We sell tackle to carp anglers, who want bait and a baited rig set down on a swim beyond casting range. We need a twin-hopper radio-controlled bait boat that one person can carry to the bank, load and send out.

1. Volume is 200 boats a year. Works cost may be €450 each without the hand transmitter, with at most €10,000 for tooling.
2. It carries 2 kg of bait, 1 kg in each hopper. Each hopper is emptied by radio, independently of the other.
3. It works up to 300 m from the bank at 1 m/s or more, and runs for 45 minutes on a charge.
4. With the hoppers shut it fits a space 850 mm long, 350 mm wide and 330 mm high, including anything that stands up from the deck.
5. It weighs 4.5 kg without bait, and can be carried fully loaded in one hand.
6. The supply is 12 V. Steady running takes no more than 65 W.
7. It lives in fresh water and rain, among weed and loose fishing line. A 12 mm test finger must not reach the propeller.
8. With one hopper full and the other empty it floats upright, and stands on a bank that slopes by 10°.
9. The owner takes the battery out without tools. The propulsion motor can be replaced without cutting the boat open.
10. It can be seen and steered at night. If the radio signal is lost, it stops and keeps its bait.

---

### One kilogram on one side

The awkward load is not 2 kg but 1 kg on one side, after the first drop. The hoppers must sit close to the middle, and the battery low. Loaded, the boat weighs about 5.98 kg, so the handle carries 5.98 × 9.81 = 59 N. Leads and grease can raise that to 61 N.

### Tip over the side, keep the bottom shut

Trapdoors in the bottom would drop bait straight down. But two wells the size of the hoppers, about 225 × 90 mm, would take 0.04 m² out of the floating area and put moving seals under water. I tip the hoppers outward instead, from open-sided recesses in the deck. The hull then needs no openings for bait.

Each hopper hinges 130 mm from the centreline and turns 110°. Its outboard wall leans by 28°, so tipped right out it slopes by 110 − 62 = 48°, or 39° when the other hopper is full and heels the boat by 9°.

A catamaran would heel less, but 0.9 kg of battery would sit in one hull or up on the bridge. A single hull takes it on the floor in the middle. Two propellers could steer without a rudder, but need a second motor, coupling, bearing and seal. One propeller and one rudder cost less.

### Shells for 200 boats

Injection tools for shells 770 mm long would break the €10,000 limit. Hull, deck, hatch, hoppers and battery tray are vacuum-formed from high-impact polystyrene: 3 mm sheet for hull, deck and hoppers, 2 mm for hatch and tray. Forming asks for draft and generous radii, and thins the hull to about 2.1 mm on average. The deck's skirt overlaps the hull's rim, with 1 mm of polyurethane between them.

Metal parts are cut in small batches without dedicated moulds. Brackets, shelf and propeller guard are laser-cut 5052 aluminium; blocks, servo mounts and handle are milled 6061. Shafts are turned stainless steel, and most bushes brass.

### Turning a heaped hopper

A hopper holds 0.63 l level and about 1 l heaped. The heaped load's centre lies about 50 mm from the hinge: 9.81 N × 0.05 m = 0.49 N m at most. With the tray I take 0.55 N m. A metal-gear servo gives 0.6 N m continuously and 1.8 N m at stall.

A crank and link across the recess would catch line. The servo therefore stands inside the deck, in line with the hinge. Its 8 mm shaft passes through the wall in a brass bush with an O-ring. The front hinge block takes the torque, and an aluminium rod carries it on to the aft one, which turns on a brass pin. Shut, the flange lies on the deck by its own weight, so no latch is needed.

### Getting power out below the floor

The propeller's centre is 30 mm above the guard's underside and the hull's inside floor 35 mm, so a level shaft would put the motor through the floor. The shaft rises forward by 12°.

The 42 mm propeller takes an estimated 0.046 N m, and bush, seal and bearing 0.008 N m. That makes 0.054 N m against the brushed motor's rated 0.065. Weed can raise it to 0.08 N m, so the controller allows 10 A for one second and then throttles to 4.3 A, as much as clean running takes.

From the lake inward come a bronze bush, grease, a lip seal and a dry 625 ball bearing. One turned housing locates stern tube, seal, bearing and motor, so they line up without shims. The bush's flange takes thrust ahead, the bearing thrust astern.

### Rudder inside a cage

I allow 20 N of jammed weed at the blade's tail, 30 mm from its axis: 0.6 N m. In the 4 mm stainless stock, 3.48 mm across its flat, that gives about 16 × 600 / (π × 3.48³) = 73 MPa in twist. Bending by the same 20 N, 21 mm down the blade, adds 102 MPa: √(102² + 3 × 73²) = 162 MPa, under the steel's yield of 205. The servo stalls at 1 N m but is rated at 0.33 N m, so it can meet this load only briefly. Its supply has no cut-off yet, and must get one that trips on current alone and resets itself, so that the boat can still be steered.

An aluminium cage closes round propeller and rudder. Its slots are 6 mm wide at the ends and 7 mm in sides and floor. The intake grille is raked, so that weed slides down. Four M3 screws enter blind bosses, so the cage comes off from outside without opening the hull.

### The battery sets cost, mass and balance

A lead-gel block would cost less, but its 2.1 kg would bring the boat to 5.18 kg, 0.68 kg too much. I chose a lithium iron phosphate block of 12.8 V and 7 Ah, 151 × 65 × 94 mm and about 0.9 kg, though its price weighs heavily in €450. It stands just ahead of the motor, which brings the loaded boat's centre of mass under the middle of the grip.

It leaves through an arched hatch: lifted 57 mm, drawn forward over the control board, then up. Four magnet pairs of 36 N hold the hatch with 144 N against an estimated 28 to 71 N of gasket. Hollows under its sides let fingers lift it.

The empty boat balances about 296 mm from the transom and the bait lies at 200 mm, so together they balance at (3.98 × 296 + 2 × 200) / 5.98 = 264 mm. The handle's middle stands at 265 mm, and the loaded boat hangs level; empty, it hangs about 13° bow down. A longer handle there would run into the hatch. This one leaves a space 110 mm long and 45 mm high, since 19 mm under the bar would admit only fingertips.

The milled bar is 16 × 6 mm. With 59 N at the middle of its 132 mm screw spacing, the stress is 59 × 132 / 4 / (16 × 6² / 6) = 20 MPa, and a little more with the edges chamfered. A backing plate spreads the load under the deck.

### Wires and jams

A 15 A fuse sits in the battery's own lead, followed by the main switch and one control board. The three heavy plugs don't fit one another's sockets. The rudder's plug has four poles and the hoppers' have three. It is too long for a hopper's socket, so the two can't change places.

Only one hopper servo is powered at a time, and only for its stroke. Over 1.2 A for 0.3 s, or after 3 s, it is cut off. On loss of signal the motor stops and the hoppers stay shut and unpowered.

Most leads run beside the battery's way out, in clips under the deck and on the floor. The aerial stands in the nylon mast, clear of the motor leads. Seven lamps mark bow and stern.

### Building it and getting back in

The drive line is assembled on the bench and set in the hull. Its bracket is bonded while screwed to it, then the tube is potted. Rudder, guard, tray and board follow. The deck is fitted out with hoppers, lamps and handle, and bonded on. Battery and hatch come last.

For a new motor, the guard, the battery, the propeller with its nut and two plate screws come off. The rudder is turned aside, since the propeller unscrews toward it. Motor, housing and shaft then draw forward and out through the hatch. Grease is renewed through a hose that ends under it.

### Check against the brief

1. **Volume and cost:** not costed; parts, assembly and forming tools must be priced against both limits before release. Formed shells, bent sheet and one brushed motor serve the aim; the lithium battery that the mass limit calls for works against it.
2. **Payload:** missed with dry bait. A full kilogram needs heaped, wet bait; dry boilies come to about 0.45 to 0.7 kg. Each hopper has its own drive, with only 0.05 N m between load and continuous rating. Emptying is to be tested, with a baited rig on top. Each tray must grow to hold 1 / 0.7 = 1.4 l heaped, with a mark at 1 l, where wet bait already weighs its kilogram; servo torque, heel, size, mass and balance then have to be worked out again.
3. **Range, speed and running time:** to be tested. 45 minutes at 5 A takes 3.75 Ah of the nominal 7, which this battery gives almost whole at such a rate.
4. **Size:** met, at about 770 × 310 × 295 mm over the mast cap.
5. **Mass:** met. Hull 0.70, deck and hatch 0.79, hoppers 0.33, motor 0.28, drive and steering metal 0.37, servos with their mounts 0.27, electrics and fittings 0.34 and battery 0.90 make 3.98 kg; with leads and grease the boat stays under 4.2 kg. One-handed carrying is met for grip and balance: a whole hand fits under the bar, and the loaded boat balances within 1 mm of its middle. The deck's strength at the handle's screws has yet to be proved by a loaded lift.
6. **Supply:** met, in clean water and in weed. The battery gives about 13.2 V, but the controller holds the motor to 12 V and 4.3 A: 12 × 4.3 + 13.2 × (0.25 + 0.1) = 56 W, which leaves 9 W for the rudder servo. With the motor throttled only to its rated 5 A, weed would bring the sum to 65 W before any steering. A hopper's stroke also adds to it briefly.
7. **Water, weed and fingers:** to be tested. The slots are well under 12 mm, but loose line can pass them and wind round the shaft, so the trial must include it. The stern tube fills its notch only partly, so a 12 mm notch would let the finger in; it is 11 mm wide, which still clears the 10 mm tube. Fully loaded, the rudder tube's top is only about 10 mm above the water, so its O-ring must be shown to keep waves out.
8. **One side full:** to be tested. Afloat, 1 kg lies 95 mm off the middle of a 4.98 kg boat with a metacentric height of about 118 mm: 95 / (4.98 × 118) = 0.16, or 9° of heel. While that hopper tips, its load swings further out; the heel then is still to be calculated. On the bank the boat stands on the guard and two hull runners. Its centre of mass lies about 39 mm inside the line from guard to runner and 118 mm above the ground, so it tips at about 18°.
9. **Service:** not shown for the battery, since it passes the narrowest part of the hatch opening with only 1.5 mm on each side. The tolerances of battery, forming and trimming must be added up, and the magnets' lugs cut back if they use that up. The motor is to be tested, since the propeller only just passes the rudder as it unscrews. The rudder servo and its seal lie far from the hatch, so their repair means cutting and rebonding the deck seam.
10. **Night and signal loss:** lamps and cut-off are provided; both are to be tested afloat.

The model that follows doesn't have the larger trays or the rudder servo's cut-off yet, and both hold up its release.

design.py (build123d, millimetres) builds the pieces and their assembly, and ends with product, the parts list, where each made piece names the folder of its shop programs. Its other words: bodies: what moves as one, the first standing still; joins: how the copies of a body hold; joints: a tree, each at 0 in the pose drawn; holds_by: the pair that keeps a setting, or hand, or load; flexible: thin and springy; stops: copies that meet at the end of a range; loops: pins that close a linkage; cables: drawn only; order: each copy with the way it comes from, and how far; show: about six seconds of the product at work; in_place: wound, tied or threaded where it sits; carries: the load of its use; yearly: how many are made in a year; spec: the ratings, loads, sizes and flows of such a product; drives: what moves each axis; tools: tool points with their payload; balances: it walks, flies, swims or balances. Part 1 of 3:

FILE: design.py
"""Twin-hopper radio-controlled bait boat: vacuum-formed HIPS shells, one propeller, one rudder, two tipping hoppers."""

import math
from functools import cache

from build123d import *


# x to starboard, y forward from the transom, z up from the underside of the propeller guard.


def tan(degrees):
    return math.tan(math.radians(degrees))


UP, DOWN = (Align.CENTER, Align.CENTER, Align.MIN), (Align.CENTER, Align.CENTER, Align.MAX)
SIDES = (1, -1)  # starboard, port
FLIP, FORWARD = Rot(180, 0, 0), Rot(-90, 0, 0)

# Materials and holes
FORMING_SHEET, THIN_SHEET, DRAFT = 3, 2, 3  # HIPS before forming; hatch and battery tray take the thin sheet
WALL, HULL_WALL, HOPPER_WALL, HATCH_WALL = 2, 2.1, 1.8, 1.8  # mean walls after forming; the first is the deck's
SHEET, BEND_R = 1.5, 2  # aluminium brackets
CLEAR = {3: 3.4, 4: 4.5}
PITCH = {3: 0.5, 4: 0.7}
BUTTON_HEAD = {3: (5.7, 1.65), 4: (7.6, 2.2)}  # ISO 7380
NUT = {3: (5.5, 2.4, 4), 4: (7, 3.2, 5)}  # across flats, height, height with nylon ring
WASHER = {3: (3.2, 7, 0.5), 4: (4.3, 9, 0.8)}  # ISO 7089
BOND_PLAY = 0.03  # of a bush or boss that is bonded into its hole
FLAT, LEAD_IN = 0.5, 0.3  # flats under set screws, chamfers of bores

# Lines
MIDSHIP = 310  # the widest section
TAPER = 1  # the straight sides close in toward the transom by this angle
STATIONS = (0.3, 0.55, 0.78, 0.93)  # shares of the run from midship to the bow
GIRTHS = (0, 0.28, 0.52, 0.74, 0.9, 1)  # the same places as shares of the way round
# Waterlines: z, transom y, corner radius, bow y, half beam, half breadths at the stations
SKIRT_LINES = [(104, -1, 31, 771, 156, 147, 122, 82, 40), (142, 1, 29, 769, 154, 145, 120, 80, 38)]
RIM_LINES = [(123, 0.4, 29.6, 769.6, 154.6, 145.6, 120.6, 80.6, 38.6), (153, -0.1, 30.1, 770.1, 155.1, 146.1, 121.1, 81.1, 39.1)]
DECK_LINES = [(133, 5, 25, 764, 150, 141, 116, 76, 35), (156, 6, 24, 731, 148, 141, 117, 78, 37),
              (179, 7, 24, 693, 145, 136, 107, 72, 37), (202, 8, 24, 650, 136, 110, 82, 57, 33)]
SIDE_LINES = [(26, 15, 24, 640, 130, 126, 112, 86, 46), (128, 7, 25, 762, 149, 140, 115, 75, 34)]  # the lower line is under water
BOTTOM_LINES = [(30, 48, 18, 570, 62, 55, 44, 30, 16), (78, -2, 30, 730, 172, 154, 126, 90, 48)]  # full aft and fine forward, to float level with the weight under the grip

# Hull
KEEL_Z, CHINE_R = 33, 10
RUN_Z, RAMP_Y = 56, (107, 205)  # the bottom rises to a flat run over propeller and rudder
RIM_Z, BOND_GAP = (124, 133), 1  # the band that is bonded inside the skirt
SKEG_AT, SKEG_R, SKEG_DRAFT, POTTING_END = 50, 13.5, 12, 84  # along the shaft from the propeller; the housing's nose lies in the skeg
RUNNER_X, RUNNER_Y, RUNNER_Z, RUNNER_ROCKER = 70, 356, 16.5, 450  # the bilge runners' lowest points and their radius from the side
RUNNER_R, RUNNER_DRAFT, RUNNER_H, RUNNER_ARC = 10, 38, 36, 50  # their section, and the degrees that they run through
FLOOR_Z, RUN_FLOOR_Z = KEEL_Z + HULL_WALL, RUN_Z + HULL_WALL

# Deck
SKIRT_Z, LEDGE_Z, DECK_Z, SHOULDER_R, SKIRT_R = 123, 136, 200, 7, 3.5
CEILING_Z = DECK_Z - WALL
SLOPE_Y, SLOPE_ANGLE, SLOPE_R = 32, 15, 30  # the stern beam's top falls toward the transom
STERN_SLOPE = Plane((0, SLOPE_Y, DECK_Z), x_dir=(1, 0, 0), z_dir=(0, -tan(SLOPE_ANGLE), 1))
SPINE_HALF, RECESS_Y, RECESS_Z = 49, (82, 318), 142
POCKET_Y, POCKET_Z, POCKET_X = 19, 165, (36, 90, 116)
POCKET_WALL = Plane((0, POCKET_Y, DECK_Z), x_dir=(1, 0, 0), z_dir=(0, -1, tan(DRAFT)))
SCALLOP, SCALLOP_DRAFT = Location((80, 526, 162), (0, 0, 7)), 10
SCOOP_R, SCOOP_DRAFT = 19, 10
HOOD_Y, HOOD_Z, HOOD_R, HOOD_CROWN, HOOD_BACK = 624, 206, 40, 250, 4  # the swell over the headlamp: its crest, its radii across and along, its brow behind the scoop
SCOOP_WALL = Plane((0, 638, 181), x_dir=(-1, 0, 0), z_dir=(0, 1, tan(SCOOP_DRAFT)))

# Hatch
HATCH_Y, HATCH_HALF, HATCH_Z, HATCH_EDGE, COAMING_R = (360, 548), (96, 59), 207, 4, 2
ARCH_Y, ARCH_Z, ARCH_R = 485, 220, 1300  # the crest of the hatch and its radius
HATCH_PLAY, OPENING_INSET, LUG_W = 0.8, 13, 12
GASKET_T, GASKET_GAP, GASKET_INSET = 4, 2.9, (7, 10)  # the magnets meet and leave this gap to the gasket
COAMING_INSET, FINGER_Y, FINGER_R, FINGER_DEEP = HATCH_WALL + HATCH_PLAY, 446, 28, 8  # a finger hollow under each side of the hatch
# Four N42 pairs of 36 N, 144 N in all, against the gasket's 28 to 71 N: 37 to 58 N at a finger hollow lift the hatch
MAGNET_D, MAGNET_T, MAGNET_Y, MAGNET_INSET = 15, 3, (392, 500), 22
SEAT_D, SEAT_DRAFT, SEAT_R = 17, 20, 3  # each deck magnet is bonded on the floor of a formed seat
VENT_Y, VENT_Z, VENT_HOLE, VENT_D, VENT_T = 108, 182, 9, 19, 0.3  # a membrane inside the spine's port wall lets the hull breathe
VENT = Plane((-SPINE_HALF - (DECK_Z - VENT_Z) * tan(DRAFT), VENT_Y, VENT_Z), x_dir=(0, 1, 0), z_dir=(-1, 0, tan(DRAFT))).location

# Handle, mast and flag
HANDLE_Y, HANDLE_W, HANDLE_H, HANDLE_T, HANDLE_CHAMFER = 265, 16, 51, 6, 0.8  # over the loaded boat's centre of mass, with room for a whole hand
HANDLE_FOOT, HANDLE_TOP = (61, 79), (55, 63)  # inner and outer half lengths
HANDLE_SCREW_Y, HANDLE_THREAD = 66, 10
BACKING_PAD, BACKING_W = (76, 36), 16
MAST_Y, MAST_D, MAST_WALL, MAST_TOP, MAST_SUNK = 62, 4, 0.75, 294, 12
SOCKET_D, SOCKET_L, SOCKET_FLANGE, SOCKET_PROUD, AERIAL_HOLE = 7, 15, (12, 1.5), 0.5, 2.6
FLAG_T, FLAG_H, FLAG_TOP, FLAG_DROOP, FLAG_HEADING, FLAG_WRAP = 0.5, 33, 290, 17, -40, 180
FLAG_LINE, FLAG_WAVE_R = [(0, 0), (17, 0), (36, 4), (54, 1)], 30  # the fly, from above

# Lamps and switch. Lamps: thread, pitch, bezel, its height, lens, barrel, nut across flats
LAMP = (8, 0.75, 11, 1.5, 7, 18, 10)
INDICATOR = (10, 0.75, 14, 2, 8, 18, 12)
HEADLAMP = (10, 0.75, 26, 8, 19, 18, 12)
LAMP_NUT_T, LAMP_PLAY = 2, 0.2
BEZEL_SEAL_T, ON_SEAL = 1, Pos(0, 0, 0.8)  # each bezel squeezes a rubber washer by a fifth
SWITCH_D, SWITCH_BEZEL, SWITCH_DEPTH, SWITCH_TAB_Y, ROCKER_R, ROCKER_W = 20, (23, 4), 14, 4, 7, 12
SWITCH = Pos(0, 108, DECK_Z)
INDICATOR_AT = STERN_SLOPE.location * Pos(0, -11.5)
STERN_LAMPS = [POCKET_WALL.location * Pos(x, -20) for x in (-104, -91, 91, 104)]
_lamp = Plane(SCALLOP * Rot(-90 + SCALLOP_DRAFT, 0, 0) * Pos(14, -10))
BOW_LAMPS = [Plane((s * _lamp.origin.X, _lamp.origin.Y, _lamp.origin.Z), x_dir=(_lamp.x_dir.X, s * _lamp.x_dir.Y, 0),
                   z_dir=(s * _lamp.z_dir.X, _lamp.z_dir.Y, _lamp.z_dir.Z)).location for s in SIDES]

# Standard servo with a 25-tooth spline: ears' underside at z = 0, output on z, long end toward -x
SERVO_L, SERVO_W, SERVO_EARS, SERVO_EAR_T, SERVO_UP, SERVO_DOWN, SERVO_NEAR = 40.4, 20, 54.5, 2.5, 10, 26.7, 10.1
SERVO_MID, SERVO_PLAY = SERVO_NEAR - SERVO_L / 2, 0.6
SERVO_HOLES = [(SERVO_MID + x, y) for x in (24.75, -24.75) for y in (-5, 5)]
SERVO_COLLAR, SPLINE_D, SPLINE_TOP, HORN_TOP = 11.6, 5.9, 15.4, 16.9
DISC_D, DISC_T, DISC_HOLE_R = 20, 3, 7

# Hoppers
HINGE_X, HINGE_Z, HOPPER_Y = 130, 158, sum(RECESS_Y) / 2
TIPPED, TIP_RANGE = {1: 96, -1: 86}, 110
FLANGE_L, FLANGE_W, FLANGE_R, TRAY_X = 250, 110, 2, 95
FLANGE_GAP = 1.2  # the level flange swings clear of the deck's shoulders by this much
SHUT = -round(math.degrees(math.asin(FLANGE_GAP / (HINGE_X - TRAY_X + FLANGE_W / 2))), 2)  # its inner edge lands on the spine
TRAY_L, TRAY_W, TRAY_DRAFT, TRAY_ROOT_R = 228, 88, 10, 2  # 0.63 l level, about 1 l heaped
CHUTE_X, CHUTE_RAKE = 50, 28  # the outboard wall, from the tray's middle: tipped right out it slopes by 48 degrees, 39 with the other hopper full
ROD_BAR = 6.5
ROD_D, ROD_PLAY, ROD_FLAT, BLOCK_SEAT = 6, 0.04, 9, 10  # rod, drive shaft and pivot pin go this far into a block
BLOCK_Y, BLOCK_W, BLOCK_R, BLOCK_L, BLOCK_T = 92, 24, 6, 29, 6  # hinge blocks under the tray
BLOCK_SCREWS, BLOCK_SET_Y, BLOCK_FACE = (-16, -25), 6, 8
TRAY_DEPTH = DECK_Z + FLANGE_GAP + HOPPER_WALL - HINGE_Z - BLOCK_R
BLOCK_END = BLOCK_Y + BLOCK_W / 2 + 0.1  # to the drive shaft's shoulder, which locates the hopper
HINGE_WALL = RECESS_Y[1] - HOPPER_Y - (DECK_Z - HINGE_Z) * tan(DRAFT)  # from the hopper's middle to either end wall
DRIVE_Y = HOPPER_Y + HINGE_WALL + WALL / math.cos(math.radians(DRAFT))
MOUNT_L, MOUNT_WEB, MOUNT_H, MOUNT_R, MOUNT_HOLE, MOUNT_THREAD = 58, 6, 28, 3, 14, 9.5
BUSH_D, BUSH_L, BUSH_FLANGE, BUSH_LEAD_IN, JOURNAL_D, JOURNAL_PLAY = 12, 10, (14, 1), 0.6, 8, 0.08
DRIVE_FLANGE_D, DRIVE_FLANGE_T, DRIVE_RECESS, CENTRE_HOLE = 22, 3, (6, 2), 2
PILOT_L, PILOT_PLAY, FLANGE_ROOM = 2, 0.02, 23  # the flange's rim centres it on the servo's disc, well within the journal's play; its room in the mount
DRIVE_SERVO_Z = -MOUNT_H - SERVO_EAR_T
DRIVE_SHAFT_Z = DRIVE_SERVO_Z + HORN_TOP
JOURNAL_END = round(DRIVE_Y - HOPPER_Y - BLOCK_END - DRIVE_SHAFT_Z, 1)
DRIVE_SEAL, DRIVE_GROOVE = (5.5, 1.5), (5.6, 2, 12)  # O-ring; groove's diameter, width and start
PIN_D, PIN_FLANGE, PIN_PLAY, PIN_FLOAT = 8, (16, 1.5), 0.06, 1.5  # the float takes up the formed recess's length
PIN_Y = 2 * HOPPER_Y - DRIVE_Y - PIN_FLANGE[0] / 2 * tan(DRAFT)
PIN_SHOULDER = round(HOPPER_Y - BLOCK_END - PIN_FLOAT - PIN_Y, 1)

# Drive line: distances run forward along the shaft from the propeller
SHAFT_ANGLE, PROP_Y, PROP_Z = 12, 67, 30
SHAFT = Plane((0, PROP_Y, PROP_Z), x_dir=(-1, 0, 0), z_dir=(0, 1, tan(SHAFT_ANGLE)))
# The 42 x 32 propeller takes 0.046 N m at 6200 rpm and gives 10 N; bush, seal and bearing add 0.008 N m: 0.054 of the motor's rated 0.065
PROP_PITCH, PROP_HUB, PROP_BLADE = 32, (9, -7, 6), [(3, 8, 2.2), (8.5, 13, 1.6), (14, 17, 1.2), (18.5, 12, 0.9), (20.8, 4, 0.7)]
SHAFT_D, SHAFT_ENDS, SHAFT_SHOULDER, SHAFT_RELIEF, SHAFT_FLAT = 5, (-4, 126), 12, (3, 1.5), 8
SHAFT_PLAY, SHAFT_JOURNAL, SHAFT_LEAD_IN = 0.05, 28, 0.4  # play in the bush, where its journal ends, the taper that opens the seal's lip
STERN_BUSH_AT, STERN_BUSH_D, STERN_BUSH_L, STERN_BUSH_FLANGE = 14, 8.2, 10, 1.5
TUBE_D, TUBE_BORE, TUBE_ENDS, TUBE_PLAY = 10, 8, (STERN_BUSH_AT + STERN_BUSH_FLANGE, 98), 0.04
HOUSING_AT, HOUSING_NOSE, HOUSING_D, HOUSING_FLANGE, HOUSING_ACCESS = 87, (15, 7, 10), 21, (38, 3), 4.5  # nose: diameter, length, and length with its cone
TUBE_SEAL, TUBE_GROOVE = (10, 1.5), (12.4, 2, 90)  # O-ring at rest; groove's diameter, width and start
SEAL_AT, SEAL_D, SEAL_W, SEAL_GAP = 103, 12, 5, 0.5  # rotary shaft seal 5 x 12 x 5
GREASE_AT = (TUBE_ENDS[1] + SEAL_AT) / 2
BARB_THREAD, BARB_HEX, BARB_TAIL, BARB_BORE, HOSE_D, HOSE_PLUG = 3, (5, 2.5), (3.4, 7), 1.6, 4.5, (6.1, 10)
BEARING_AT, BEARING_D, BEARING_W, BEARING_RACE, BEARING_PRESS = SEAL_AT + SEAL_W + SEAL_GAP, 16, 5, 8.5, 0.01  # 625
THRUST_D, THRUST_BORE, THRUST_T, THRUST_NOSE = 9, 5.1, 1.9, (7, 0.5)
COUPLING_D, COUPLING_L, COUPLING_SCREW = 16, 23, 4.5
COUPLING_AT = BEARING_AT + BEARING_W + THRUST_T
MOTOR_AT, MOTOR_D, MOTOR_L, MOTOR_BOSS, MOTOR_SHAFT, MOTOR_SCREWS = 144, 42, 60, (17.5, 4.5), 17, 29  # 755 can
MOTOR_TABS, MOTOR_PLAY = [(-12, 13), (12, 13)], 0.05
BRACKET_T, BRACKET_W, BRACKET_TOP, BRACKET_FOOT, BRACKET_NOTCH = 2, 74, 9, 46, (40, 14)  # the notch's width, and how far it runs into the foot
BRACKET_R, BRACKET_HOLE, BRACKET_HOLE_X = 6, 12, 28
PLATE_AT, PLATE_H, CLINCH_NUT = MOTOR_AT - BRACKET_T, 28, (7.9, 2, 5.4, 0.9)  # self-clinching M4: body, its height, shank, its length
CLINCH_HOLE = CLINCH_NUT[2] - 0.05

# Steering
RUDDER_Y, RUDDER_RANGE, STOCK_D, STOCK_PLAY, STOCK_Z = 37, 35, 4, 0.04, (29, 122)
BLADE_Z, BLADE_NOSE, BLADE_TAIL, BLADE_SCREWS = (6, 51), (4, 4.5), (-30, 0.8), (34, 45)
TRUNK_THREAD, TRUNK_PITCH, TRUNK_THREAD_L, TRUNK_D, TRUNK_FLANGE, TRUNK_WASHER = 10, 1, 13, 8.5, (18, 3), (10.5, 20, 2)
TRUNK_GREASE_D, TRUNK_LAND, TRUNK_BUSH_L = 5, 16, 8
TRUNK_GASKET, TRUNK_SQUEEZED, STOCK_SEAL, STOCK_SEAL_ROOM = 1.5, 1.2, (4, 1.5), (6.5, 2)
PLATFORM_Y, PLATFORM_HALF, PLATFORM_Z, STEERING_Y, NUT_BAR = (25, 105), 35, 98, 93, (20, 8, 6)
PLATFORM_WINDOW, CROWN_WINDOW, CROWN_WINDOW_Y = (60, 16), (44, 26), 62
ARM_R, ARM_W, ARM_T, BALL_BOLT_HOLE, LINK_STUD = 20, 8, 3, 3.1, 30
EYE_D, EYE_W, BALL_D, BALL_W, EYE_L, EYE_THREAD, EYE_NECK, EYE_HEX = 12, 4.5, 7.94, 6, 21, 10, 6.5, (7, 3)  # female rod end M3
TILLER_HUB, TILLER_H, TILLER_SCREW = 12, 10, 6.5
TILLER_Z = PLATFORM_Z + HORN_TOP - ARM_T
TRUNK_Z = (RUN_Z - TRUNK_SQUEEZED, TILLER_Z - WASHER[4][2])
STEERING = Location((SERVO_MID, STEERING_Y, PLATFORM_Z), (0, 0, 180))
GUARD_Y, GUARD_FOOT_Y, GUARD_HALF, GUARD_FOOT, GUARD_NOSE_Z = (2, 75), 97, 33, 54, 50  # the floor runs from the outlet grille to the intake's knee
GUARD_SCREWS = [(s * 46, y) for s in SIDES for y in (35, 87)]
GUARD_SLOT, GUARD_SLOT_PITCH, GUARD_SLOT_Y, GUARD_SLOT_Z = (28, 7), (32, 10), 40, 28
INTAKE_RAKE, GRILLE_TOP, GRILLE_NECK, GRILLE_RELIEF, TUBE_NOTCH = 55, (68, 53), 59, 1.5, 11  # tops of outlet and intake grille; their width at the bend
GRILLE_SLOT, GRILLE_BAR, GRILLE_RAIL, GRILLE_FOOT = 6, 2, 4, 6
GRILLE_X = [(TUBE_NOTCH + GRILLE_SLOT) / 2 + GRILLE_BAR + k * (GRILLE_SLOT + GRILLE_BAR) for k in range(3)]
BOSS_D, BOSS_HEAD, BOSS_L, BOSS_THREAD = 6, 12, 10, 6

# Battery and electrics
BATTERY, BATTERY_Y, BATTERY_TAB = (65, 151, 94), 357, (18, 56, 4)  # 12 V 7 Ah block with 4.8 mm tabs, close to the motor: the boat's weight lies under the grip
BOX_H, BOX_WALL, BOX_PLAY, RIDGE_H, RIDGE_W, RIDGE_Y, STRAP_W, STRAP_T = 16, 1.6, 1, 3, 24, (-52, -8, 40), 20, 1.5  # the motor draws out over the tray's rim
STRAP_Y, BATTERY_LIFT = RIDGE_Y[1:], 57  # a hand reaches both straps from the hatch; the battery is lifted so far before it comes forward
FUSE_HOLDER, FUSE_LEAD = (30, 20, 12), (5, 6)
BATTERY_Z = FLOOR_Z + BOX_WALL + RIDGE_H
TAB_W, TAB_T, TAB_L, TERMINAL_L = 4.8, 0.8, 7, 16
BOARD_L, BOARD_W, BOARD_T, BOARD_R, BOARD_Y, BOARD_HOLE = 110, 72, 1.6, 3, 500, 3.2
BOARD_SCREWS = [(x, y) for x in (-50, 50) for y in (-31, 31)]
SHELF_Z, SHELF_LEG_W, SHELF_LEG, SHELF_END, SHELF_WINDOW, STANDOFF = 57, 32, 43, 58, (90, 48), (4.2, 8)
STANDOFF_HOLE = STANDOFF[0] - 0.05
BOARD = Pos(0, BOARD_Y, SHELF_Z - SHEET + STANDOFF[1])
# Sockets: kind, x, y, turn. Kinds: poles, pitch, pin, hole, length, width, height, height with plug
PLUGS = {"Power": (2, 7.2, 4.3, 4.5, 15.5, 8.1, 16, 24), "Switch": (2, 5, 1.6, 1.8, 10.2, 5.2, 10, 17), "Motor": (2, 5, 1.6, 1.8, 10.2, 5.2, 10, 17),
         "Servo": (3, 2.5, 0.7, 0.95, 9.9, 5.8, 7, 10), "Rudder": (4, 2.5, 0.7, 0.95, 12.4, 5.8, 7, 10),
         "Lamp": (2, 2.5, 0.7, 1, 7.4, 5.8, 7, 10), "Receiver": (7, 2.5, 0.7, 0.95, 19.9, 5.8, 7, 10)}
EMPTY_POLES = {"Rudder": 1}  # the rudder's plug is a pole longer than its lead needs, so it can't change places with a hopper's
FEMALE = ("Motor",)  # XT60, male XT30 and female XT30: none of the three heavy plugs fits another's socket
SOCKETS = {"battery": ("Power", -32, -30, 0), "switch": ("Switch", -13, -30, 0), "motor": ("Motor", 29, -30, 0),
           "port hopper": ("Servo", -37, 30, 0), "rudder": ("Rudder", -24.5, 30, 0), "starboard hopper": ("Servo", -12, 30, 0),
           "port lamp": ("Lamp", 0, 30, 0), "stern lamps": ("Lamp", 10, 30, 0), "headlamp": ("Lamp", 20, 30, 0),
           "indicator": ("Lamp", 30, 30, 0), "starboard lamp": ("Lamp", 40, 30, 0), "receiver": ("Receiver", -50, 10, 90)}
RECEIVER, RECEIVER_AT = (40, 21, 10), Pos(-68, 340, CEILING_Z)
AERIAL, AERIAL_AT = (2.4, 26, 0.8, 30), Pos(0, MAST_Y, MAST_TOP - 60)  # sleeve and whip of the dipole in the mast
STRIP, STRIP_Y = (220, 5, 0.2), (50, 72)
CLIP_X, CLIP_Y, CLIP_PAD, CLIP_EYE = 30, (170, 250), (15, 1.5), (12, 6)  # clear of the backing plate's pads
FLOOR_CLIP_X, FLOOR_CLIP_Y, HOSE_CLIP_Y = 45, BATTERY_Y + sum(STRAP_Y) / 2, 425  # on the floor beside the tray: between the straps, and ahead of them


# ---------------------------------------------------------------- Shapes that several pieces share

def bore(place, d, depth=10):
    """A hole along the place's z, as deep to either side."""
    return place * Solid.make_cylinder(d / 2, depth, Plane.XY.offset(-depth / 2))


def tapped(place, d, thread):
    """A blind thread down the place's z, with the tap drill's run-out."""
    core = (d - PITCH[d]) / 2
    end = -thread - 3 * PITCH[d]
    with BuildPart() as hole:
        with BuildSketch(Plane.XZ):
            Polygon((0, 1), (0, end - core / tan(59)), (core, end), (core, -thread), (d / 2, -thread), (d / 2, 1), align=None)
        revolve()
    return place * hole.part


def turned(*profile):
    """The solid of a closed (radius, z) profile about z."""
    with BuildPart() as piece:
        with BuildSketch(Plane.XZ):
            Polygon(*profile, align=None)
        revolve()
    return piece.part


def bent(plane, line, width, thick=SHEET, radius=BEND_R):
    """Aluminium strip bent along its middle line in the plane, half its width to either side."""
    with BuildPart() as strip:
        with BuildSketch(plane):
            with BuildLine():
                FilletPolyline(*line, radius=radius + thick / 2)
            trace(line_width=thick)
        extrude(amount=width / 2, both=True)
    return strip.part


def hat(end, leg, foot_z, crown_z):
    """Middle line of a hat section."""
    return [(-end, foot_z), (-leg, foot_z), (-leg, crown_z), (leg, crown_z), (leg, foot_z), (end, foot_z)]


def trough(radius, draft, height):
    """A U with a round bottom about the origin and sides that lean out."""
    foot = Vector(radius, 0).rotate(Axis.Z, -draft)
    top = foot + Vector(height * tan(draft), height)
    with BuildSketch() as shape:
        with BuildLine():
            ThreePointArc((-foot.X, foot.Y), (0, -radius), foot)
            Polyline(foot, top, (-top.X, top.Y), (-foot.X, foot.Y))
        make_face()
    return shape.sketch


def waterline(aft, corner, fore, spacing):
    """A closed line: transom, rounded quarters, straight sides, and a fair curve round the bow."""
    mirrored = lambda p: Vector(-p.X, p.Y, p.Z)
    side = Vector(tan(TAPER), 1)
    quarter = fore[0] - side * (fore[0].Y - aft)
    with BuildLine() as line:
        FilletPolyline(mirrored(fore[0]), mirrored(quarter), quarter, fore[0], radius=corner)
        pace = (fore[1] - fore[0]).length / spacing[1]
        add(Edge.make_spline([*fore, *map(mirrored, fore[-2::-1])], [side * pace, -mirrored(side) * pace],
                             parameters=[*spacing, *[2 - t for t in spacing[-2::-1]]], scale=False))
    return line.wire()


def lofted(lines, inset):
    """The solid through a table of waterlines; inset moves its skin inward."""
    wires = []
    for z, aft, corner, bow, beam, *breadths in lines:
        fore = [Vector(b, MIDSHIP + s * (bow - MIDSHIP), z) for s, b in zip((0, *STATIONS, 1), (beam, *breadths, 0))]
        wires.append(waterline(aft, corner, fore, GIRTHS))
    solid = Solid.make_loft(wires)
    if not inset:
        return solid
    skin = solid.faces() - solid.faces().filter_by(Plane.XY)

    def inward(point):
        normal = min(skin, key=lambda f: f.distance_to(point)).normal_at(point)
        level = Vector(normal.X, normal.Y)
        return point - level * (inset / level.length**2)

    inner, spacing = [], sorted([*GIRTHS, *[(a + b) / 2 for a, b in zip(GIRTHS, GIRTHS[1:])]])
    for wire, (z, aft, corner, *_) in zip(wires, lines):
        curve = wire.edges().filter_by(GeomType.BSPLINE)[0].geom_adaptor()
        fore = [inward(Vector(curve.Value(t))) for t in spacing]
        inner.append(waterline(inward(Vector(0, aft, z)).Y, corner - inset, fore, spacing))
    return Solid.make_loft(inner)


# ---------------------------------------------------------------- Hull

def run_cut(inset):
    """What the rising run takes from the bottom aft."""
    top, foot = RAMP_Y
    ahead = inset * math.tan(math.atan2(RUN_Z - KEEL_Z, foot - top) / 2)
    end = 2 * foot - top + ahead
    with BuildPart() as cut:
        with BuildSketch(Plane.YZ) as side:
            Polygon((-100, RUN_Z + inset), (-100, 0), (end, 0), (end, 2 * KEEL_Z - RUN_Z + inset), (top + ahead, RUN_Z + inset), align=None)
            fillet(side.vertices().group_by(Axis.Y)[-1].sort_by(Axis.X)[-1], 80 + inset)
        extrude(amount=200, both=True)
    return cut.part


def skeg(inset):
    """The fairing in which the stern tube is potted"""
    with BuildPart() as fairing:
        extrude(SHAFT.offset(SKEG_AT + inset) * trough(SKEG_R - inset, SKEG_DRAFT, 32), amount=90, dir=SHAFT.z_dir)
        fillet(fairing.faces().sort_by(Axis(SHAFT.origin, SHAFT.z_dir))[0].edges().sort_by(Axis.Z)[:3], 5 - inset)
    return fairing.part


def runner(inset):
    """The starboard bilge runner: on the bank the boat stands on both runners and the guard"""
    centre = Pos(RUNNER_X, RUNNER_Y, RUNNER_Z + RUNNER_ROCKER)
    section = Plane(centre * Rot(-RUNNER_ARC / 2, 0, 0) * Pos(0, 0, RUNNER_R - RUNNER_ROCKER) * Rot(90, 0, 0))
    with BuildPart() as rib:
        revolve(section * trough(RUNNER_R - inset, RUNNER_DRAFT, RUNNER_H), Axis(centre.position, (1, 0, 0)), RUNNER_ARC)
    return rib.part


@cache
def hull_form(inset):
    """The hull as a solid: its outside at inset 0, the forming tool at inset HULL_WALL."""
    with BuildPart() as rim:
        add(lofted(RIM_LINES, WALL + BOND_GAP + inset))
        split(bisect_by=Plane.XY.offset(RIM_Z[0] + inset), keep=Keep.TOP)
        fillet(rim.edges().group_by(Axis.Z)[0], 3 - inset)
    with BuildPart() as below:
        with Locations((0, 380, 20)):
            Box(400, 800, 56, align=UP)
        add(lofted(BOTTOM_LINES, inset).split(Plane.XY.offset(KEEL_Z + inset)), mode=Mode.SUBTRACT)
    with BuildPart() as form:
        add(lofted(SIDE_LINES, inset))
        add(below.part, mode=Mode.SUBTRACT)
        fillet(form.edges(Select.NEW), CHINE_R - inset)
        add(run_cut(inset), mode=Mode.SUBTRACT)
        add([skeg(inset), runner(inset), runner(inset).mirror(Plane.YZ)])
        add(rim.part)
    return form.part


HULL_HOLES = [(SHAFT.location * Pos(0, 0, SKEG_AT), TUBE_D + 0.1), (Pos(0, RUDDER_Y, RUN_Z) * FLIP, TRUNK_THREAD + 0.2),
              *[(Pos(x, y, RUN_Z) * FLIP, BOSS_D) for x, y in GUARD_SCREWS]]


def make_hull():
    with BuildPart() as hull:
        add(hull_form(0).split(Plane.XY.offset(RIM_Z[1]), Keep.BOTTOM))
        add(hull_form(HULL_WALL), mode=Mode.SUBTRACT)
        add([bore(*hole) for hole in HULL_HOLES], mode=Mode.SUBTRACT)
    return hull.part


def make_seam_sealant():
    """Polyurethane between the hull's rim and the deck's skirt"""
    with BuildPart() as bead:
        add(lofted(SKIRT_LINES, WALL))
        split(bisect_by=Plane.XY.offset(RIM_Z[0] + 1), keep=Keep.TOP)
        split(bisect_by=Plane.XY.offset(RIM_Z[1] - 0.5), keep=Keep.BOTTOM)
        add(lofted(RIM_LINES, WALL + BOND_GAP), mode=Mode.SUBTRACT)
    return bead.part


# ---------------------------------------------------------------- Deck and hatch

def sky(inset):
    """What lies above the deck's flat top and the slope of its stern beam."""
    crease, top, run = SLOPE_Y + inset * tan(SLOPE_ANGLE / 2), DECK_Z - inset, 50
    with BuildPart() as air:
        with BuildSketch(Plane.YZ) as side:
            Polygon((crease - run, top - run * tan(SLOPE_ANGLE)), (crease, top), (800, top), (800, 250), (crease - run, 250), align=None)
            fillet(side.vertices().sort_by_distance((crease, top))[0], SLOPE_R - inset)
        extrude(amount=200, both=True)
    return air.part


def recess(inset):
    """The room of the starboard hopper, open to the side."""
    over = 10
    grow = inset + over * tan(DRAFT)
    with BuildPart() as room:
        with BuildSketch(Plane.XY.offset(DECK_Z + over)):
            with Locations((SPINE_HALF - grow, HOPPER_Y)):
                RectangleRounded(150, RECESS_Y[1] - RECESS_Y[0] + 2 * grow, 10 + inset, align=(Align.MIN, Align.CENTER))
        extrude(amount=RECESS_Z - inset - DECK_Z - over, taper=DRAFT)
        fillet(room.edges().group_by(Axis.Z)[0], 4 + inset)
    return room.part


def lamp_pocket(inset):
    """The starboard stern lamps' pocket, whose floor runs up toward the middle."""
    (inner, knee, outer), floor = POCKET_X, POCKET_Z - DECK_Z
    with BuildPart() as room:
        with BuildSketch(POCKET_WALL.offset(-inset)) as face:
            Polygon((inner - (knee - inner) / 2, -floor / 2), (knee, floor), (outer, floor), (outer + 5, -floor / 2), align=None)
            fillet(face.vertices().group_by(Axis.Y)[0], 8)
            if inset:
                offset(amount=inset, kind=Kind.INTERSECTION)
        extrude(amount=40)
        fillet(room.faces().sort_by(Axis.Y)[-1].edges().filter_by(lambda e: e.center().Z < DECK_Z + 10), 3 + inset)
    return room.part


def scallop(inset):
    """The hollow in the starboard shoulder; the position lamp sits in its aft wall."""
    grow = inset * (1 / math.cos(math.radians(SCALLOP_DRAFT)) - tan(SCALLOP_DRAFT))
    with BuildPart() as room:
        with BuildSketch(Plane(SCALLOP).offset(-inset)):
            with Locations((-grow, -grow)):
                RectangleRounded(90, 260, 6 + grow, align=Align.MIN)
        extrude(amount=60, taper=-SCALLOP_DRAFT)
        fillet(room.edges().group_by(Axis.Z)[0], 3 + inset)
    return room.part


def scoop(inset):
    """The headlamp's hollow in the nose, open above so that it leaves the tool"""
    with BuildPart() as room:
        extrude(SCOOP_WALL.offset(-inset) * trough(SCOOP_R + inset, 5, 45), amount=120, dir=SCOOP_WALL.z_dir)
        fillet(room.faces().sort_by(Axis.Y)[0].edges().filter_by(lambda e: e.center().Z < DECK_Z + 15), 3 + inset)
    return room.part


def hood(inset):
    """The swell of the foredeck over the headlamp."""
    with BuildPart() as swell:
        with BuildSketch(Plane.YZ):
            with Locations((HOOD_Y, HOOD_Z - HOOD_CROWN)):
                Circle(HOOD_CROWN - inset)
            split(bisect_by=Plane.XZ.offset(HOOD_R - HOOD_Z), keep=Keep.BOTTOM)
        revolve(axis=Axis((0, 0, HOOD_Z - HOOD_R), (0, 1, 0)))
        split(bisect_by=SCOOP_WALL.offset(-HOOD_BACK - inset), keep=Keep.BOTTOM)
        fillet(swell.faces().filter_by(GeomType.PLANE)[0].edges(), 4 - inset)
        split(bisect_by=Plane.XY.offset(DECK_Z - 2 - inset))
    return swell.part


def hatch_half(y):
    (aft, fore), (wide, narrow) = HATCH_Y, HATCH_HALF
    return wide + (narrow - wide) * (y - aft) / (fore - aft)


def finger_hollows(inset):
    """Their plan, at so much inside the hatch's rim"""
    with BuildSketch() as plan:
        with GridLocations(2 * (hatch_half(FINGER_Y) - COAMING_INSET - FINGER_DEEP + FINGER_R), 0, 2, 1):
            Circle(FINGER_R + inset - COAMING_INSET)
    return Pos(0, FINGER_Y) * plan.sketch


def hatch_plan(inset, corner, hollows=True):
    aft, fore = HATCH_Y[0] + inset, HATCH_Y[1] - inset
    side = inset * math.hypot(1, hatch_half(1) - hatch_half(0))
    with BuildSketch() as plan:
        Polygon(*[(s * (hatch_half(y) - side), y) for s, y in ((1, aft), (1, fore), (-1, fore), (-1, aft))], align=None)
        if hollows:
            add(finger_hollows(inset), mode=Mode.SUBTRACT)
        fillet(plan.vertices(), corner)
    return plan.sketch


def arch(drop):
    """All that lies under the hatch's arched top, lowered by drop."""
    return Solid.make_cylinder(ARCH_R - drop, 400, Plane((-200, ARCH_Y, ARCH_Z - ARCH_R), x_dir=(0, 0, -1), z_dir=(1, 0, 0)))


def on_arch(x, y, drop):
    return Pos(x, ARCH_Y, ARCH_Z - ARCH_R) * Rot(math.degrees(math.asin((ARCH_Y - y) / (ARCH_R - drop))), 0, 0) * Pos(0, 0, ARCH_R - drop)


def hatch_form(inset, drop, foot, edge, hollows=False):
    """Hatch or coaming: the hatch's plan, drafted up from z = foot to the arch."""
    inset -= (HATCH_Z - foot) * tan(DRAFT)
    with BuildPart() as form:
        extrude(Pos(0, 0, foot) * hatch_plan(inset, 11 - inset, hollows), amount=ARCH_Z + 2 - foot, dir=(0, 0, 1), taper=DRAFT)
        add(arch(drop), mode=Mode.INTERSECT)
        fillet(form.faces().sort_by(Axis.Z)[-1].edges(), edge)
    return form.part


COAMING_DROP = HATCH_WALL + GASKET_GAP
MAGNETS = [on_arch(s * round(hatch_half(y) - MAGNET_INSET), y, HATCH_WALL + MAGNET_T) for y in MAGNET_Y for s in SIDES]  # where a pair meets


def magnet_seat(inset):
    """The hollow in the coaming, whose floor sets the deck magnet's height"""
    with BuildPart() as room:
        with BuildSketch(Plane.XY.offset(-MAGNET_T - inset)):
            Circle(SEAT_D / 2 + inset * tan(45 - SEAT_DRAFT / 2))
        extrude(amount=2 * MAGNET_T + inset, taper=-SEAT_DRAFT)
        fillet(room.edges().group_by(Axis.Z)[0], 0.8 + inset)
    return room.part


def hatch_opening():
    """The battery passes between the lugs that carry the magnets"""
    aft, fore = MAGNET_Y
    lug = lambda y: round(hatch_half(y) - MAGNET_INSET) - LUG_W
    edge = lambda y: (hatch_half(y) - OPENING_INSET, y)
    half = [(lug(aft), HATCH_Y[0] + OPENING_INSET), (lug(aft), aft + LUG_W), edge(aft + LUG_W),
            edge(fore - LUG_W), (lug(fore), fore - LUG_W), (lug(fore), HATCH_Y[1] - OPENING_INSET)]
    with BuildSketch() as opening:
        Polygon(*half, *[(-x, y) for x, y in half[::-1]], align=None)
        add(finger_hollows(OPENING_INSET), mode=Mode.SUBTRACT)
        fillet(opening.vertices(), 5)
    return opening.sketch


@cache
def deck_form(inset):
    """The deck as a solid: its outside at inset 0, the forming tool at inset WALL."""
    with BuildPart() as skirt:
        add(lofted(SKIRT_LINES, inset))
        split(bisect_by=Plane.XY.offset(LEDGE_Z - inset), keep=Keep.BOTTOM)
        fillet(skirt.edges().group_by(Axis.Z)[-1], SKIRT_R - inset)
    with BuildPart() as form:
        add(lofted(DECK_LINES, inset))
        add(sky(inset), mode=Mode.SUBTRACT)
        fillet(form.edges(Select.NEW), SHOULDER_R - inset)
        for room, edge in ((recess(inset), 5), (lamp_pocket(inset), 4), (scallop(inset), 4.5)):
            add([room, room.mirror(Plane.YZ)], mode=Mode.SUBTRACT)
            fillet(form.edges(Select.NEW), edge - inset)
        add(scoop(inset), mode=Mode.SUBTRACT)
        fillet(form.edges(Select.NEW), 4 - inset)
        add(hood(inset))
        add(hatch_form(COAMING_INSET + inset, COAMING_DROP + inset, DECK_Z - 8, 3.5 - inset, hollows=True))
        fillet(form.edges(Select.NEW), COAMING_R + inset)
        add([place * magnet_seat(inset) for place in MAGNETS], mode=Mode.SUBTRACT)
        fillet(form.edges(Select.NEW), SEAT_R - inset)
        add(skirt.part)
    return form.part


def drive(side):
    """On the hinge axis, inside the recess's front wall: z aft, x up."""
    return Plane((side * HINGE_X, DRIVE_Y, HINGE_Z), x_dir=(0, 0, 1), z_dir=(0, -1, 0)).location


def pivot(side):
    """On the hinge axis, inside the recess's aft wall: z forward."""
    return Plane((side * HINGE_X, PIN_Y, HINGE_Z), x_dir=(1, 0, 0), z_dir=(0, 1, 0)).location


MOUNT_FACE = Rot(0, DRAFT, 0)  # the servo mount's face lies on the drafted wall
MOUNT_SCREWS = [MOUNT_FACE * Pos(x, y) for x, y in SERVO_HOLES[:2]]
HANDLE_SCREWS = [Pos(0, HANDLE_Y + s * HANDLE_SCREW_Y, DECK_Z) for s in SIDES]
DECK_HOLES = [*[(place, LAMP[0] + LAMP_PLAY) for place in STERN_LAMPS + BOW_LAMPS],
              (SCOOP_WALL.location, HEADLAMP[0] + LAMP_PLAY), (INDICATOR_AT, INDICATOR[0] + LAMP_PLAY),
              (SWITCH, SWITCH_D + LAMP_PLAY), (Pos(0, MAST_Y, DECK_Z), SOCKET_D + 0.1),
              *[(place, CLEAR[4]) for place in HANDLE_SCREWS], (VENT, VENT_HOLE),
              *[(drive(s) * Pos(0, 0, WALL), BUSH_D + 0.1) for s in SIDES], *[(pivot(s) * Pos(0, 0, WALL + 0.5), PIN_D + 0.1) for s in SIDES],
              *[(drive(s) * place * Pos(0, 0, WALL), CLEAR[4]) for s in SIDES for place in MOUNT_SCREWS]]


def make_deck():
    with BuildPart() as deck:
        add(deck_form(0).split(Plane.XY.offset(SKIRT_Z)))
        add(deck_form(WALL), mode=Mode.SUBTRACT)
        extrude(Pos(0, 0, DECK_Z + 3) * hatch_opening(), amount=30, dir=(0, 0, 1), mode=Mode.SUBTRACT)
        add([bore(*hole) for hole in DECK_HOLES], mode=Mode.SUBTRACT)
    return deck.part


def make_hatch():
    with BuildPart() as hatch:
        add(hatch_form(0, 0, HATCH_Z, HATCH_EDGE))
        add(hatch_form(HATCH_WALL, HATCH_WALL, HATCH_Z - 1, HATCH_EDGE - HATCH_WALL), mode=Mode.SUBTRACT)
    return hatch.part


def gasket_plan():
    with BuildSketch() as ring:
        add(hatch_plan(GASKET_INSET[0], 8))
        add(hatch_plan(GASKET_INSET[1], 4), mode=Mode.SUBTRACT)
    return ring.sketch


def make_hatch_gasket():
    """Closed-cell EPDM foam on the coaming, ASTM D1056 2A1 (14 to 35 kPa at a quarter), squeezed by 28%"""
    with BuildPart() as gasket:
        extrude(Pos(0, 0, DECK_Z) * gasket_plan(), amount=30, dir=(0, 0, 1))
        add(arch(COAMING_DROP - GASKET_T), mode=Mode.INTERSECT)
        add(arch(COAMING_DROP), mode=Mode.SUBTRACT)
    return gasket.part


# ---------------------------------------------------------------- Handle, mast and flag

def handle_outline():
    (foot_in, foot_out), (top_in, top_out), under = HANDLE_FOOT, HANDLE_TOP, HANDLE_H - HANDLE_T
    half = [(top_in, under), (foot_in, 0), (foot_out, 0), (top_out, HANDLE_H)]
    with BuildSketch() as side:
        Polygon(*half, *[(-x, y) for x, y in half[::-1]], align=None)
        fillet(side.vertices().filter_by(lambda v: v.Y > 1), 7)
        fillet(side.vertices().filter_by(lambda v: abs(v.X) > foot_out - 0.1), 1)
    return side.sketch


HANDLE_TAPS = [Pos(s * HANDLE_SCREW_Y, 0) * Rot(90, 0, 0) for s in SIDES]


def make_handle():
    """Lies on its side: length along x, height along y."""
    with BuildPart() as handle:
        extrude(handle_outline(), amount=HANDLE_W / 2, both=True)
        chamfer(handle.edges().group_by(Axis.Z)[0] + handle.edges().group_by(Axis.Z)[-1], HANDLE_CHAMFER)
        add([tapped(place, 4, HANDLE_THREAD) for place in HANDLE_TAPS], mode=Mode.SUBTRACT)
    return handle.part


def backing_outline():
    with BuildSketch() as plate:
        Rectangle(BACKING_W, 2 * HANDLE_SCREW_Y)
        with GridLocations(0, 2 * HANDLE_SCREW_Y, 1, 2):
            Rectangle(*BACKING_PAD)
        fillet(plate.vertices(), 8)
        with GridLocations(0, 2 * HANDLE_SCREW_Y, 1, 2):
            Circle(CLEAR[4] / 2, mode=Mode.SUBTRACT)
    return plate.sketch


def make_backing_plate():
    """Takes the handle's load out to the spine's walls"""
    with BuildPart() as plate:
        extrude(backing_outline(), amount=SHEET)
    return plate.part


def make_mast_socket():
    """Glued in from below; the flange's top lies at z = 0"""
    (flange, thick), r, top = SOCKET_FLANGE, SOCKET_D / 2, WALL + SOCKET_PROUD
    seat, floor = (MAST_D + 0.1) / 2, WALL - MAST_SUNK
    return turned((AERIAL_HOLE / 2, top - SOCKET_L), (r, top - SOCKET_L), (r, -thick), (flange / 2, -thick), (flange / 2, 0), (r, 0),
                  (r, top - 0.3), (r - 0.3, top), (seat, top), (seat, floor), (AERIAL_HOLE / 2, floor - (seat - AERIAL_HOLE / 2) / tan(59)))


MAST_L = MAST_TOP - DECK_Z + MAST_SUNK


def make_mast():
    """Nylon tube, which bends aside under a knock."""
    with BuildPart() as mast:
        with BuildSketch():
            Circle(MAST_D / 2)
            Circle(MAST_D / 2 - MAST_WALL, mode=Mode.SUBTRACT)
        extrude(amount=MAST_L)
    return mast.part


def make_mast_cap():
    with BuildPart() as cap:
        with Locations((0, 0, 1)):
            Cylinder(MAST_D / 2 + 0.6, 5, align=DOWN)
        fillet(cap.edges().group_by(Axis.Z)[-1], 1)
        Cylinder(MAST_D / 2 - 0.1, 5, align=DOWN, mode=Mode.SUBTRACT)
    return cap.part


FLAG_WRAP_R, FLAG_HEM = MAST_D / 2 + 0.05, 4


def make_flag():
    """Its hoist is glued round the mast, which stands at x = 0 on the flag's +y side; the fly droops."""
    r, fly = FLAG_WRAP_R + FLAG_T / 2, FLAG_LINE[-1][0] + 1
    with BuildLine() as path:
        FilletPolyline(*FLAG_LINE, radius=FLAG_WAVE_R + FLAG_T / 2)
        wrap = JernArc((0, 0), (-1, 0), r, -FLAG_WRAP)
        PolarLine(wrap @ 1, FLAG_HEM, direction=wrap % 1)
    line = path.wire()
    with BuildPart() as flag:
        with BuildSketch(Plane(line @ 0, x_dir=(0, 0, 1), z_dir=line % 0)):
            Rectangle(4 * FLAG_H, FLAG_T)
        sweep(path=line)
        with BuildSketch(Plane.XZ):
            Polygon((-5, 0), (-5, -FLAG_H), (FLAG_HEM, -FLAG_H), (fly, -FLAG_H - FLAG_DROOP), (fly, -FLAG_DROOP), (FLAG_HEM, 0), align=None)
        extrude(amount=20, both=True, mode=Mode.INTERSECT)
    return flag.part


# ---------------------------------------------------------------- Hoppers and their drives

def tray_form(inset, spare=0, table=HOPPER_WALL):
    """The hopper as a solid, mouth at z = 0: the bowl under a table, whose face is the flange's. Bait leaves over the raked wall at +x."""
    face, deep = inset - HOPPER_WALL, TRAY_DEPTH - HOPPER_WALL
    grow = lambda lean: -inset * (1 / math.cos(math.radians(lean)) - tan(lean))
    side, chute = TRAY_W / 2 + grow(TRAY_DRAFT), CHUTE_X + grow(CHUTE_RAKE)
    with BuildPart() as form:
        with BuildSketch(Plane.XY.offset(face)):
            Rectangle(2 * FLANGE_W, TRAY_L + 2 * grow(TRAY_DRAFT))
        extrude(amount=-deep, taper=TRAY_DRAFT)
        with BuildSketch(Plane.XZ):
            Polygon((-side - tan(TRAY_DRAFT), face + 1), (-side + (deep + 1) * tan(TRAY_DRAFT), face - deep - 1),
                    (chute - (deep + 1) * tan(CHUTE_RAKE), face - deep - 1), (chute + tan(CHUTE_RAKE), face + 1), align=None)
        extrude(amount=TRAY_L, both=True, mode=Mode.INTERSECT)
        fillet(form.edges().filter_by(lambda e: e.bounding_box().size.Z > 1), 12 - inset)
        fillet(form.edges().group_by(Axis.Z)[0], 7 - inset)
        with BuildSketch(Plane.XY.offset(face)) as flange:
            Rectangle(FLANGE_W + 2 * spare, FLANGE_L + 2 * spare)
            fillet(flange.vertices(), FLANGE_R + spare)
        extrude(amount=table, taper=-DRAFT if spare else 0)
        root = form.faces().filter_by(Plane.XY).sort_by(Axis.Z)[1].inner_wires()[0]
        fillet(root.edges(), TRAY_ROOT_R + inset)
    return form.part


TRAY_HOLES = [(HINGE_X - TRAY_X + x, s * BLOCK_Y) for s in SIDES for x in BLOCK_SCREWS]


def make_hopper():
    with BuildPart() as hopper:
        add(tray_form(0))
        add(tray_form(HOPPER_WALL), mode=Mode.SUBTRACT)
        with Locations(*[(x, y, -TRAY_DEPTH) for x, y in TRAY_HOLES]):
            Cylinder(CLEAR[3] / 2, 10, mode=Mode.SUBTRACT)
    return hopper.part


def block_outline():
    """About the rod, x outboard, y up; the slanted face takes the set screws."""
    reach, under = BLOCK_FACE * math.sqrt(2), BLOCK_R - BLOCK_T
    with BuildSketch() as side:
        with BuildLine():
            ThreePointArc((0, -BLOCK_R), (BLOCK_R, 0), (0, BLOCK_R))
            Polyline((0, BLOCK_R), (-BLOCK_L, BLOCK_R), (-BLOCK_L, under), (-reach - under, under), (BLOCK_R - reach, -BLOCK_R), (0, -BLOCK_R))
        make_face()
        fillet(side.vertices().sort_by_distance((-reach - under, under))[0], 6)
        fillet(side.vertices().group_by(Axis.X)[0], 1)
    return side.sketch


BLOCK_SET_SCREWS = [Plane((0, 0, z), x_dir=(0, 0, 1), z_dir=(-1, -1, 0)).location for z in (BLOCK_SET_Y, -BLOCK_SET_Y)]
BLOCK_TAPS = [Pos(x, BLOCK_R) * Rot(-90, 0, 0) for x in BLOCK_SCREWS]

def make_hinge_block():
    with BuildPart() as block:
        extrude(block_outline(), amount=BLOCK_W / 2, both=True)
        with Locations((0, 0, BLOCK_W / 2), Pos(0, 0, -BLOCK_W / 2) * FLIP):
            CounterSinkHole(ROD_D / 2, ROD_D / 2 + LEAD_IN, BLOCK_W, 90)
        with Locations(*BLOCK_SET_SCREWS):
            Cylinder(2, BLOCK_FACE + 1, align=UP, mode=Mode.SUBTRACT)
        with Locations(*BLOCK_TAPS):
            Hole(1.5, BLOCK_T + 1)
    return block.part


ROD_L = 2 * (BLOCK_Y - BLOCK_W / 2 + BLOCK_SEAT)
ROD_FLATS = [(0, ROD_FLAT), (ROD_L - ROD_FLAT, ROD_L)]


def make_hinge_rod():
    """Carries the torque from the front block to the aft one, which stop on its shoulders."""
    r = (ROD_D - ROD_PLAY) / 2
    half = [(0, 0), (r - 0.4, 0), (r, 0.4), (r, BLOCK_SEAT), (ROD_BAR / 2, BLOCK_SEAT)]
    with BuildPart() as rod:
        add(turned(*half, *[(x, ROD_L - z) for x, z in half[::-1]]))
        for start, end in ROD_FLATS:
            with Locations((ROD_D - FLAT, 0, start)):
                Box(ROD_D, ROD_D, end - start, align=UP, mode=Mode.SUBTRACT)
    return rod.part


def make_pivot_pin():
    """Bonded through the recess wall from inside; the aft hinge block turns on it"""
    (flange, thick), r, pin, tip = PIN_FLANGE, PIN_D / 2, (ROD_D - PIN_PLAY) / 2, PIN_SHOULDER + PIN_FLOAT + BLOCK_SEAT
    return turned((0, -thick), (flange / 2, -thick), (flange / 2, 0), (r, 0), (r, PIN_SHOULDER - 0.3), (r - 0.3, PIN_SHOULDER),
                  (pin, PIN_SHOULDER), (pin, tip - 0.5), (pin - 0.5, tip), (0, tip))


def mount_outline():
    with BuildSketch() as plan:
        with Locations((SERVO_MID, 0)):
            RectangleRounded(MOUNT_L, SERVO_W, MOUNT_R)
    return plan.sketch


def make_servo_mount():
    """Holds the hopper servo in line with its bush; shaft and bush centre the servo before its screws are tightened"""
    with BuildPart() as mount:
        extrude(Pos(0, 0, -MOUNT_H) * mount_outline(), amount=MOUNT_H + 5)
        split(bisect_by=Plane(MOUNT_FACE), keep=Keep.BOTTOM)
        with Locations((SERVO_MID, 0, -MOUNT_WEB)):
            Box(SERVO_L + SERVO_PLAY, 2 * SERVO_W, MOUNT_H, align=DOWN, mode=Mode.SUBTRACT)
        with Locations(Pos(0, 0, -MOUNT_WEB) * FLIP):
            Cylinder(FLANGE_ROOM / 2, MOUNT_H, align=UP, mode=Mode.SUBTRACT)
            CounterSinkHole(BUSH_D / 2, BUSH_D / 2 + LEAD_IN, MOUNT_H, 90)
        with Locations((2 * SERVO_MID, 0)):
            Hole(MOUNT_HOLE / 2)
        ears = [Pos(x, y, -MOUNT_H) * FLIP for x, y in SERVO_HOLES]
        add([tapped(place, 4, MOUNT_THREAD) for place in ears + MOUNT_SCREWS], mode=Mode.SUBTRACT)
    return mount.part


def make_drive_bush():
    """Bonded in the servo mount; its nose pilots in the recess wall"""
    (flange, thick), r, inner = BUSH_FLANGE, (BUSH_D - BOND_PLAY) / 2, JOURNAL_D / 2
    return turned((inner + BUSH_LEAD_IN, -thick), (flange / 2, -thick), (flange / 2, 0), (r, 0), (r, BUSH_L - 0.8), (r - 0.3, BUSH_L),
                  (inner, BUSH_L), (inner, BUSH_LEAD_IN - thick))


def make_drive_shaft():
    """Piloted on the rim of the servo's disc horn, whose face lies at z = 0; it runs through the wall into the front hinge block"""
    journal, end, tip = (JOURNAL_D - JOURNAL_PLAY) / 2, (ROD_D - ROD_PLAY) / 2, JOURNAL_END + BLOCK_SEAT
    (root, wide, start), (pocket, deep) = DRIVE_GROOVE, DRIVE_RECESS
    pilot, flange = (DISC_D + PILOT_PLAY) / 2, DRIVE_FLANGE_D / 2
    with BuildPart() as shaft:
        add(turned((0, deep), (pocket / 2, deep), (pocket / 2, 0), (pilot, 0), (pilot, LEAD_IN - PILOT_L), (pilot + LEAD_IN, -PILOT_L),
                   (flange, -PILOT_L), (flange, DRIVE_FLANGE_T), (journal, DRIVE_FLANGE_T),
                   (journal, start), (root / 2, start), (root / 2, start + wide), (journal, start + wide), (journal, JOURNAL_END - 0.4),
                   (journal - 0.4, JOURNAL_END), (end, JOURNAL_END), (end, tip - 0.4), (end - 0.4, tip),
                   (CENTRE_HOLE / 2, tip), (0, tip - CENTRE_HOLE / 2 / tan(30))))
        with PolarLocations(DISC_HOLE_R, 2, 90):
            Cylinder(CLEAR[3] / 2, DRIVE_FLANGE_T, align=UP, mode=Mode.SUBTRACT)
        with Locations((ROD_D - FLAT, 0, tip - ROD_FLAT)):
            Box(ROD_D, ROD_D, ROD_FLAT, align=UP, mode=Mode.SUBTRACT)
    return shaft.part


# ---------------------------------------------------------------- Drive line

# From the lake inward: bronze bush, grease, lip seal, and the ball bearing in the dry. One housing holds seal and bearing and pilots tube and motor.
# With battery, propeller, its nut and the two plate screws off, motor, housing and shaft draw forward off the tube and out through the hatch.

TUBE_L, TUBE_SPIGOT = TUBE_ENDS[1] - TUBE_ENDS[0], TUBE_ENDS[1] - HOUSING_AT + 1


def make_stern_tube():
    """Full of grease; its aft end holds the bush, its front end slides into the housing"""
    r, spigot, seat, deep = TUBE_D / 2, (TUBE_D - TUBE_PLAY) / 2, STERN_BUSH_D / 2, STERN_BUSH_L + 1
    return turned((TUBE_BORE / 2, deep), (seat, deep), (seat, LEAD_IN), (seat + LEAD_IN, 0), (r, 0), (r, TUBE_L - TUBE_SPIGOT), (spigot, TUBE_L - TUBE_SPIGOT),
                  (spigot, TUBE_L - 1.2), (spigot - 0.4, TUBE_L), (TUBE_BORE / 2, TUBE_L))


def make_stern_bush():
    """Bonded in the tube, greased from within and cooled by the lake; its flange takes the thrust ahead"""
    r, inner, flange, end = (STERN_BUSH_D - BOND_PLAY) / 2, SHAFT_D / 2, TUBE_D / 2, STERN_BUSH_L
    return turned((inner, -STERN_BUSH_FLANGE), (flange, -STERN_BUSH_FLANGE), (flange, 0), (r, 0), (r, end - LEAD_IN), (r - LEAD_IN, end),
                  (inner + LEAD_IN, end), (inner, end - LEAD_IN))


def make_tube_potting():
    """Epoxy poured into the skeg round the tube, behind a dam short of the housing, once the bracket holds the drive line in place"""
    with BuildPart() as potting:
        add(skeg(HULL_WALL))
        split(bisect_by=SHAFT.offset(POTTING_END), keep=Keep.BOTTOM)
        add(run_cut(HULL_WALL), mode=Mode.INTERSECT)
        add(bore(SHAFT.location, TUBE_D, 2 * MOTOR_AT), mode=Mode.SUBTRACT)
    return potting.part


def make_propeller_shaft():
    """Ground bar with an M4 end for the propeller; it goes in from the front, so the seal's lip never meets the flat"""
    (aft, fore), (neck, wide), r, journal = SHAFT_ENDS, SHAFT_RELIEF, SHAFT_D / 2, (SHAFT_D - SHAFT_PLAY) / 2
    with BuildPart() as shaft:
        add(turned((0, aft), (1.5, aft), (2, aft + 0.5), (2, SHAFT_SHOULDER - wide), (neck / 2, SHAFT_SHOULDER - wide), (neck / 2, SHAFT_SHOULDER),
                   (journal - 0.15, SHAFT_SHOULDER), (journal, SHAFT_SHOULDER + SHAFT_LEAD_IN), (journal, SHAFT_JOURNAL), (r, SHAFT_JOURNAL),
                   (r, fore - 0.4), (r - 0.4, fore), (0, fore)))
        with Locations((0, SHAFT_D - FLAT, fore)):
            Box(SHAFT_D, SHAFT_D, SHAFT_FLAT, align=DOWN, mode=Mode.SUBTRACT)
    return shaft.part


def make_thrust_washer():
    """Its nose, at z = 0, bears on the propeller nut or on the bearing's inner ring; aft, its broad face runs on the bush"""
    (nose, high), inner = THRUST_NOSE, THRUST_BORE / 2
    return turned((inner, 0), (nose / 2, 0), (nose / 2, high), (THRUST_D / 2, high), (THRUST_D / 2, THRUST_T), (inner, THRUST_T))


def housing_blank():
    """The shaft housing as turned; z is the distance from the propeller."""
    (nose, straight, coned), (flange, thick), (root, wide, start) = HOUSING_NOSE, HOUSING_FLANGE, TUBE_GROOVE
    tube, seal, seat, pilot = TUBE_D / 2, SEAL_D / 2, (BEARING_D - BEARING_PRESS) / 2, (MOTOR_BOSS[0] + MOTOR_PLAY) / 2
    mouth = BEARING_AT + BEARING_W
    outside = [(nose / 2 - 0.5, HOUSING_AT), (nose / 2, HOUSING_AT + 0.5), (nose / 2, HOUSING_AT + straight), (HOUSING_D / 2, HOUSING_AT + coned),
               (HOUSING_D / 2, PLATE_AT - thick), (flange / 2, PLATE_AT - thick), (flange / 2, PLATE_AT)]
    seats = [(pilot + LEAD_IN, PLATE_AT), (pilot, PLATE_AT - LEAD_IN), (pilot, mouth + pilot - seat), (seat, mouth), (seat, BEARING_AT),
             (seal + 0.8, BEARING_AT), (seal, BEARING_AT - SEAL_GAP), (seal, SEAL_AT), (TUBE_BORE / 2, SEAL_AT)]
    socket = [(TUBE_BORE / 2, TUBE_ENDS[1]), (tube, TUBE_ENDS[1]), (tube, start + wide), (root / 2, start + wide), (root / 2, start), (tube, start),
              (tube, HOUSING_AT + 0.5), (tube + 0.5, HOUSING_AT)]
    return turned(*outside, *seats, *socket)


GREASE_PORT = Pos(0, HOUSING_D / 2, GREASE_AT) * FORWARD
COUPLING_TAPS = [Pos(0, 0, z) * FORWARD for z in (COUPLING_SCREW, COUPLING_L - COUPLING_SCREW)]
HOUSING_WINDOWS = [Pos(0, 0, COUPLING_AT) * tap for tap in COUPLING_TAPS]
MOTOR_HOLES = [Pos(s * MOTOR_SCREWS / 2, 0) for s in SIDES]


def make_shaft_housing():
    """The cross holes let a key reach the coupling's screws from above, and drain the housing below"""
    with BuildPart() as housing:
        add(housing_blank())
        add([bore(place, HOUSING_ACCESS, 2 * HOUSING_D) for place in HOUSING_WINDOWS], mode=Mode.SUBTRACT)
        add([bore(Pos(0, 0, PLATE_AT) * place, CLEAR[4]) for place in MOTOR_HOLES], mode=Mode.SUBTRACT)
        add(bore(GREASE_PORT, BARB_THREAD, HOUSING_D), mode=Mode.SUBTRACT)
    return housing.part


PLATE_HOLES = [Pos(s * BRACKET_HOLE_X, 0) for s in SIDES]
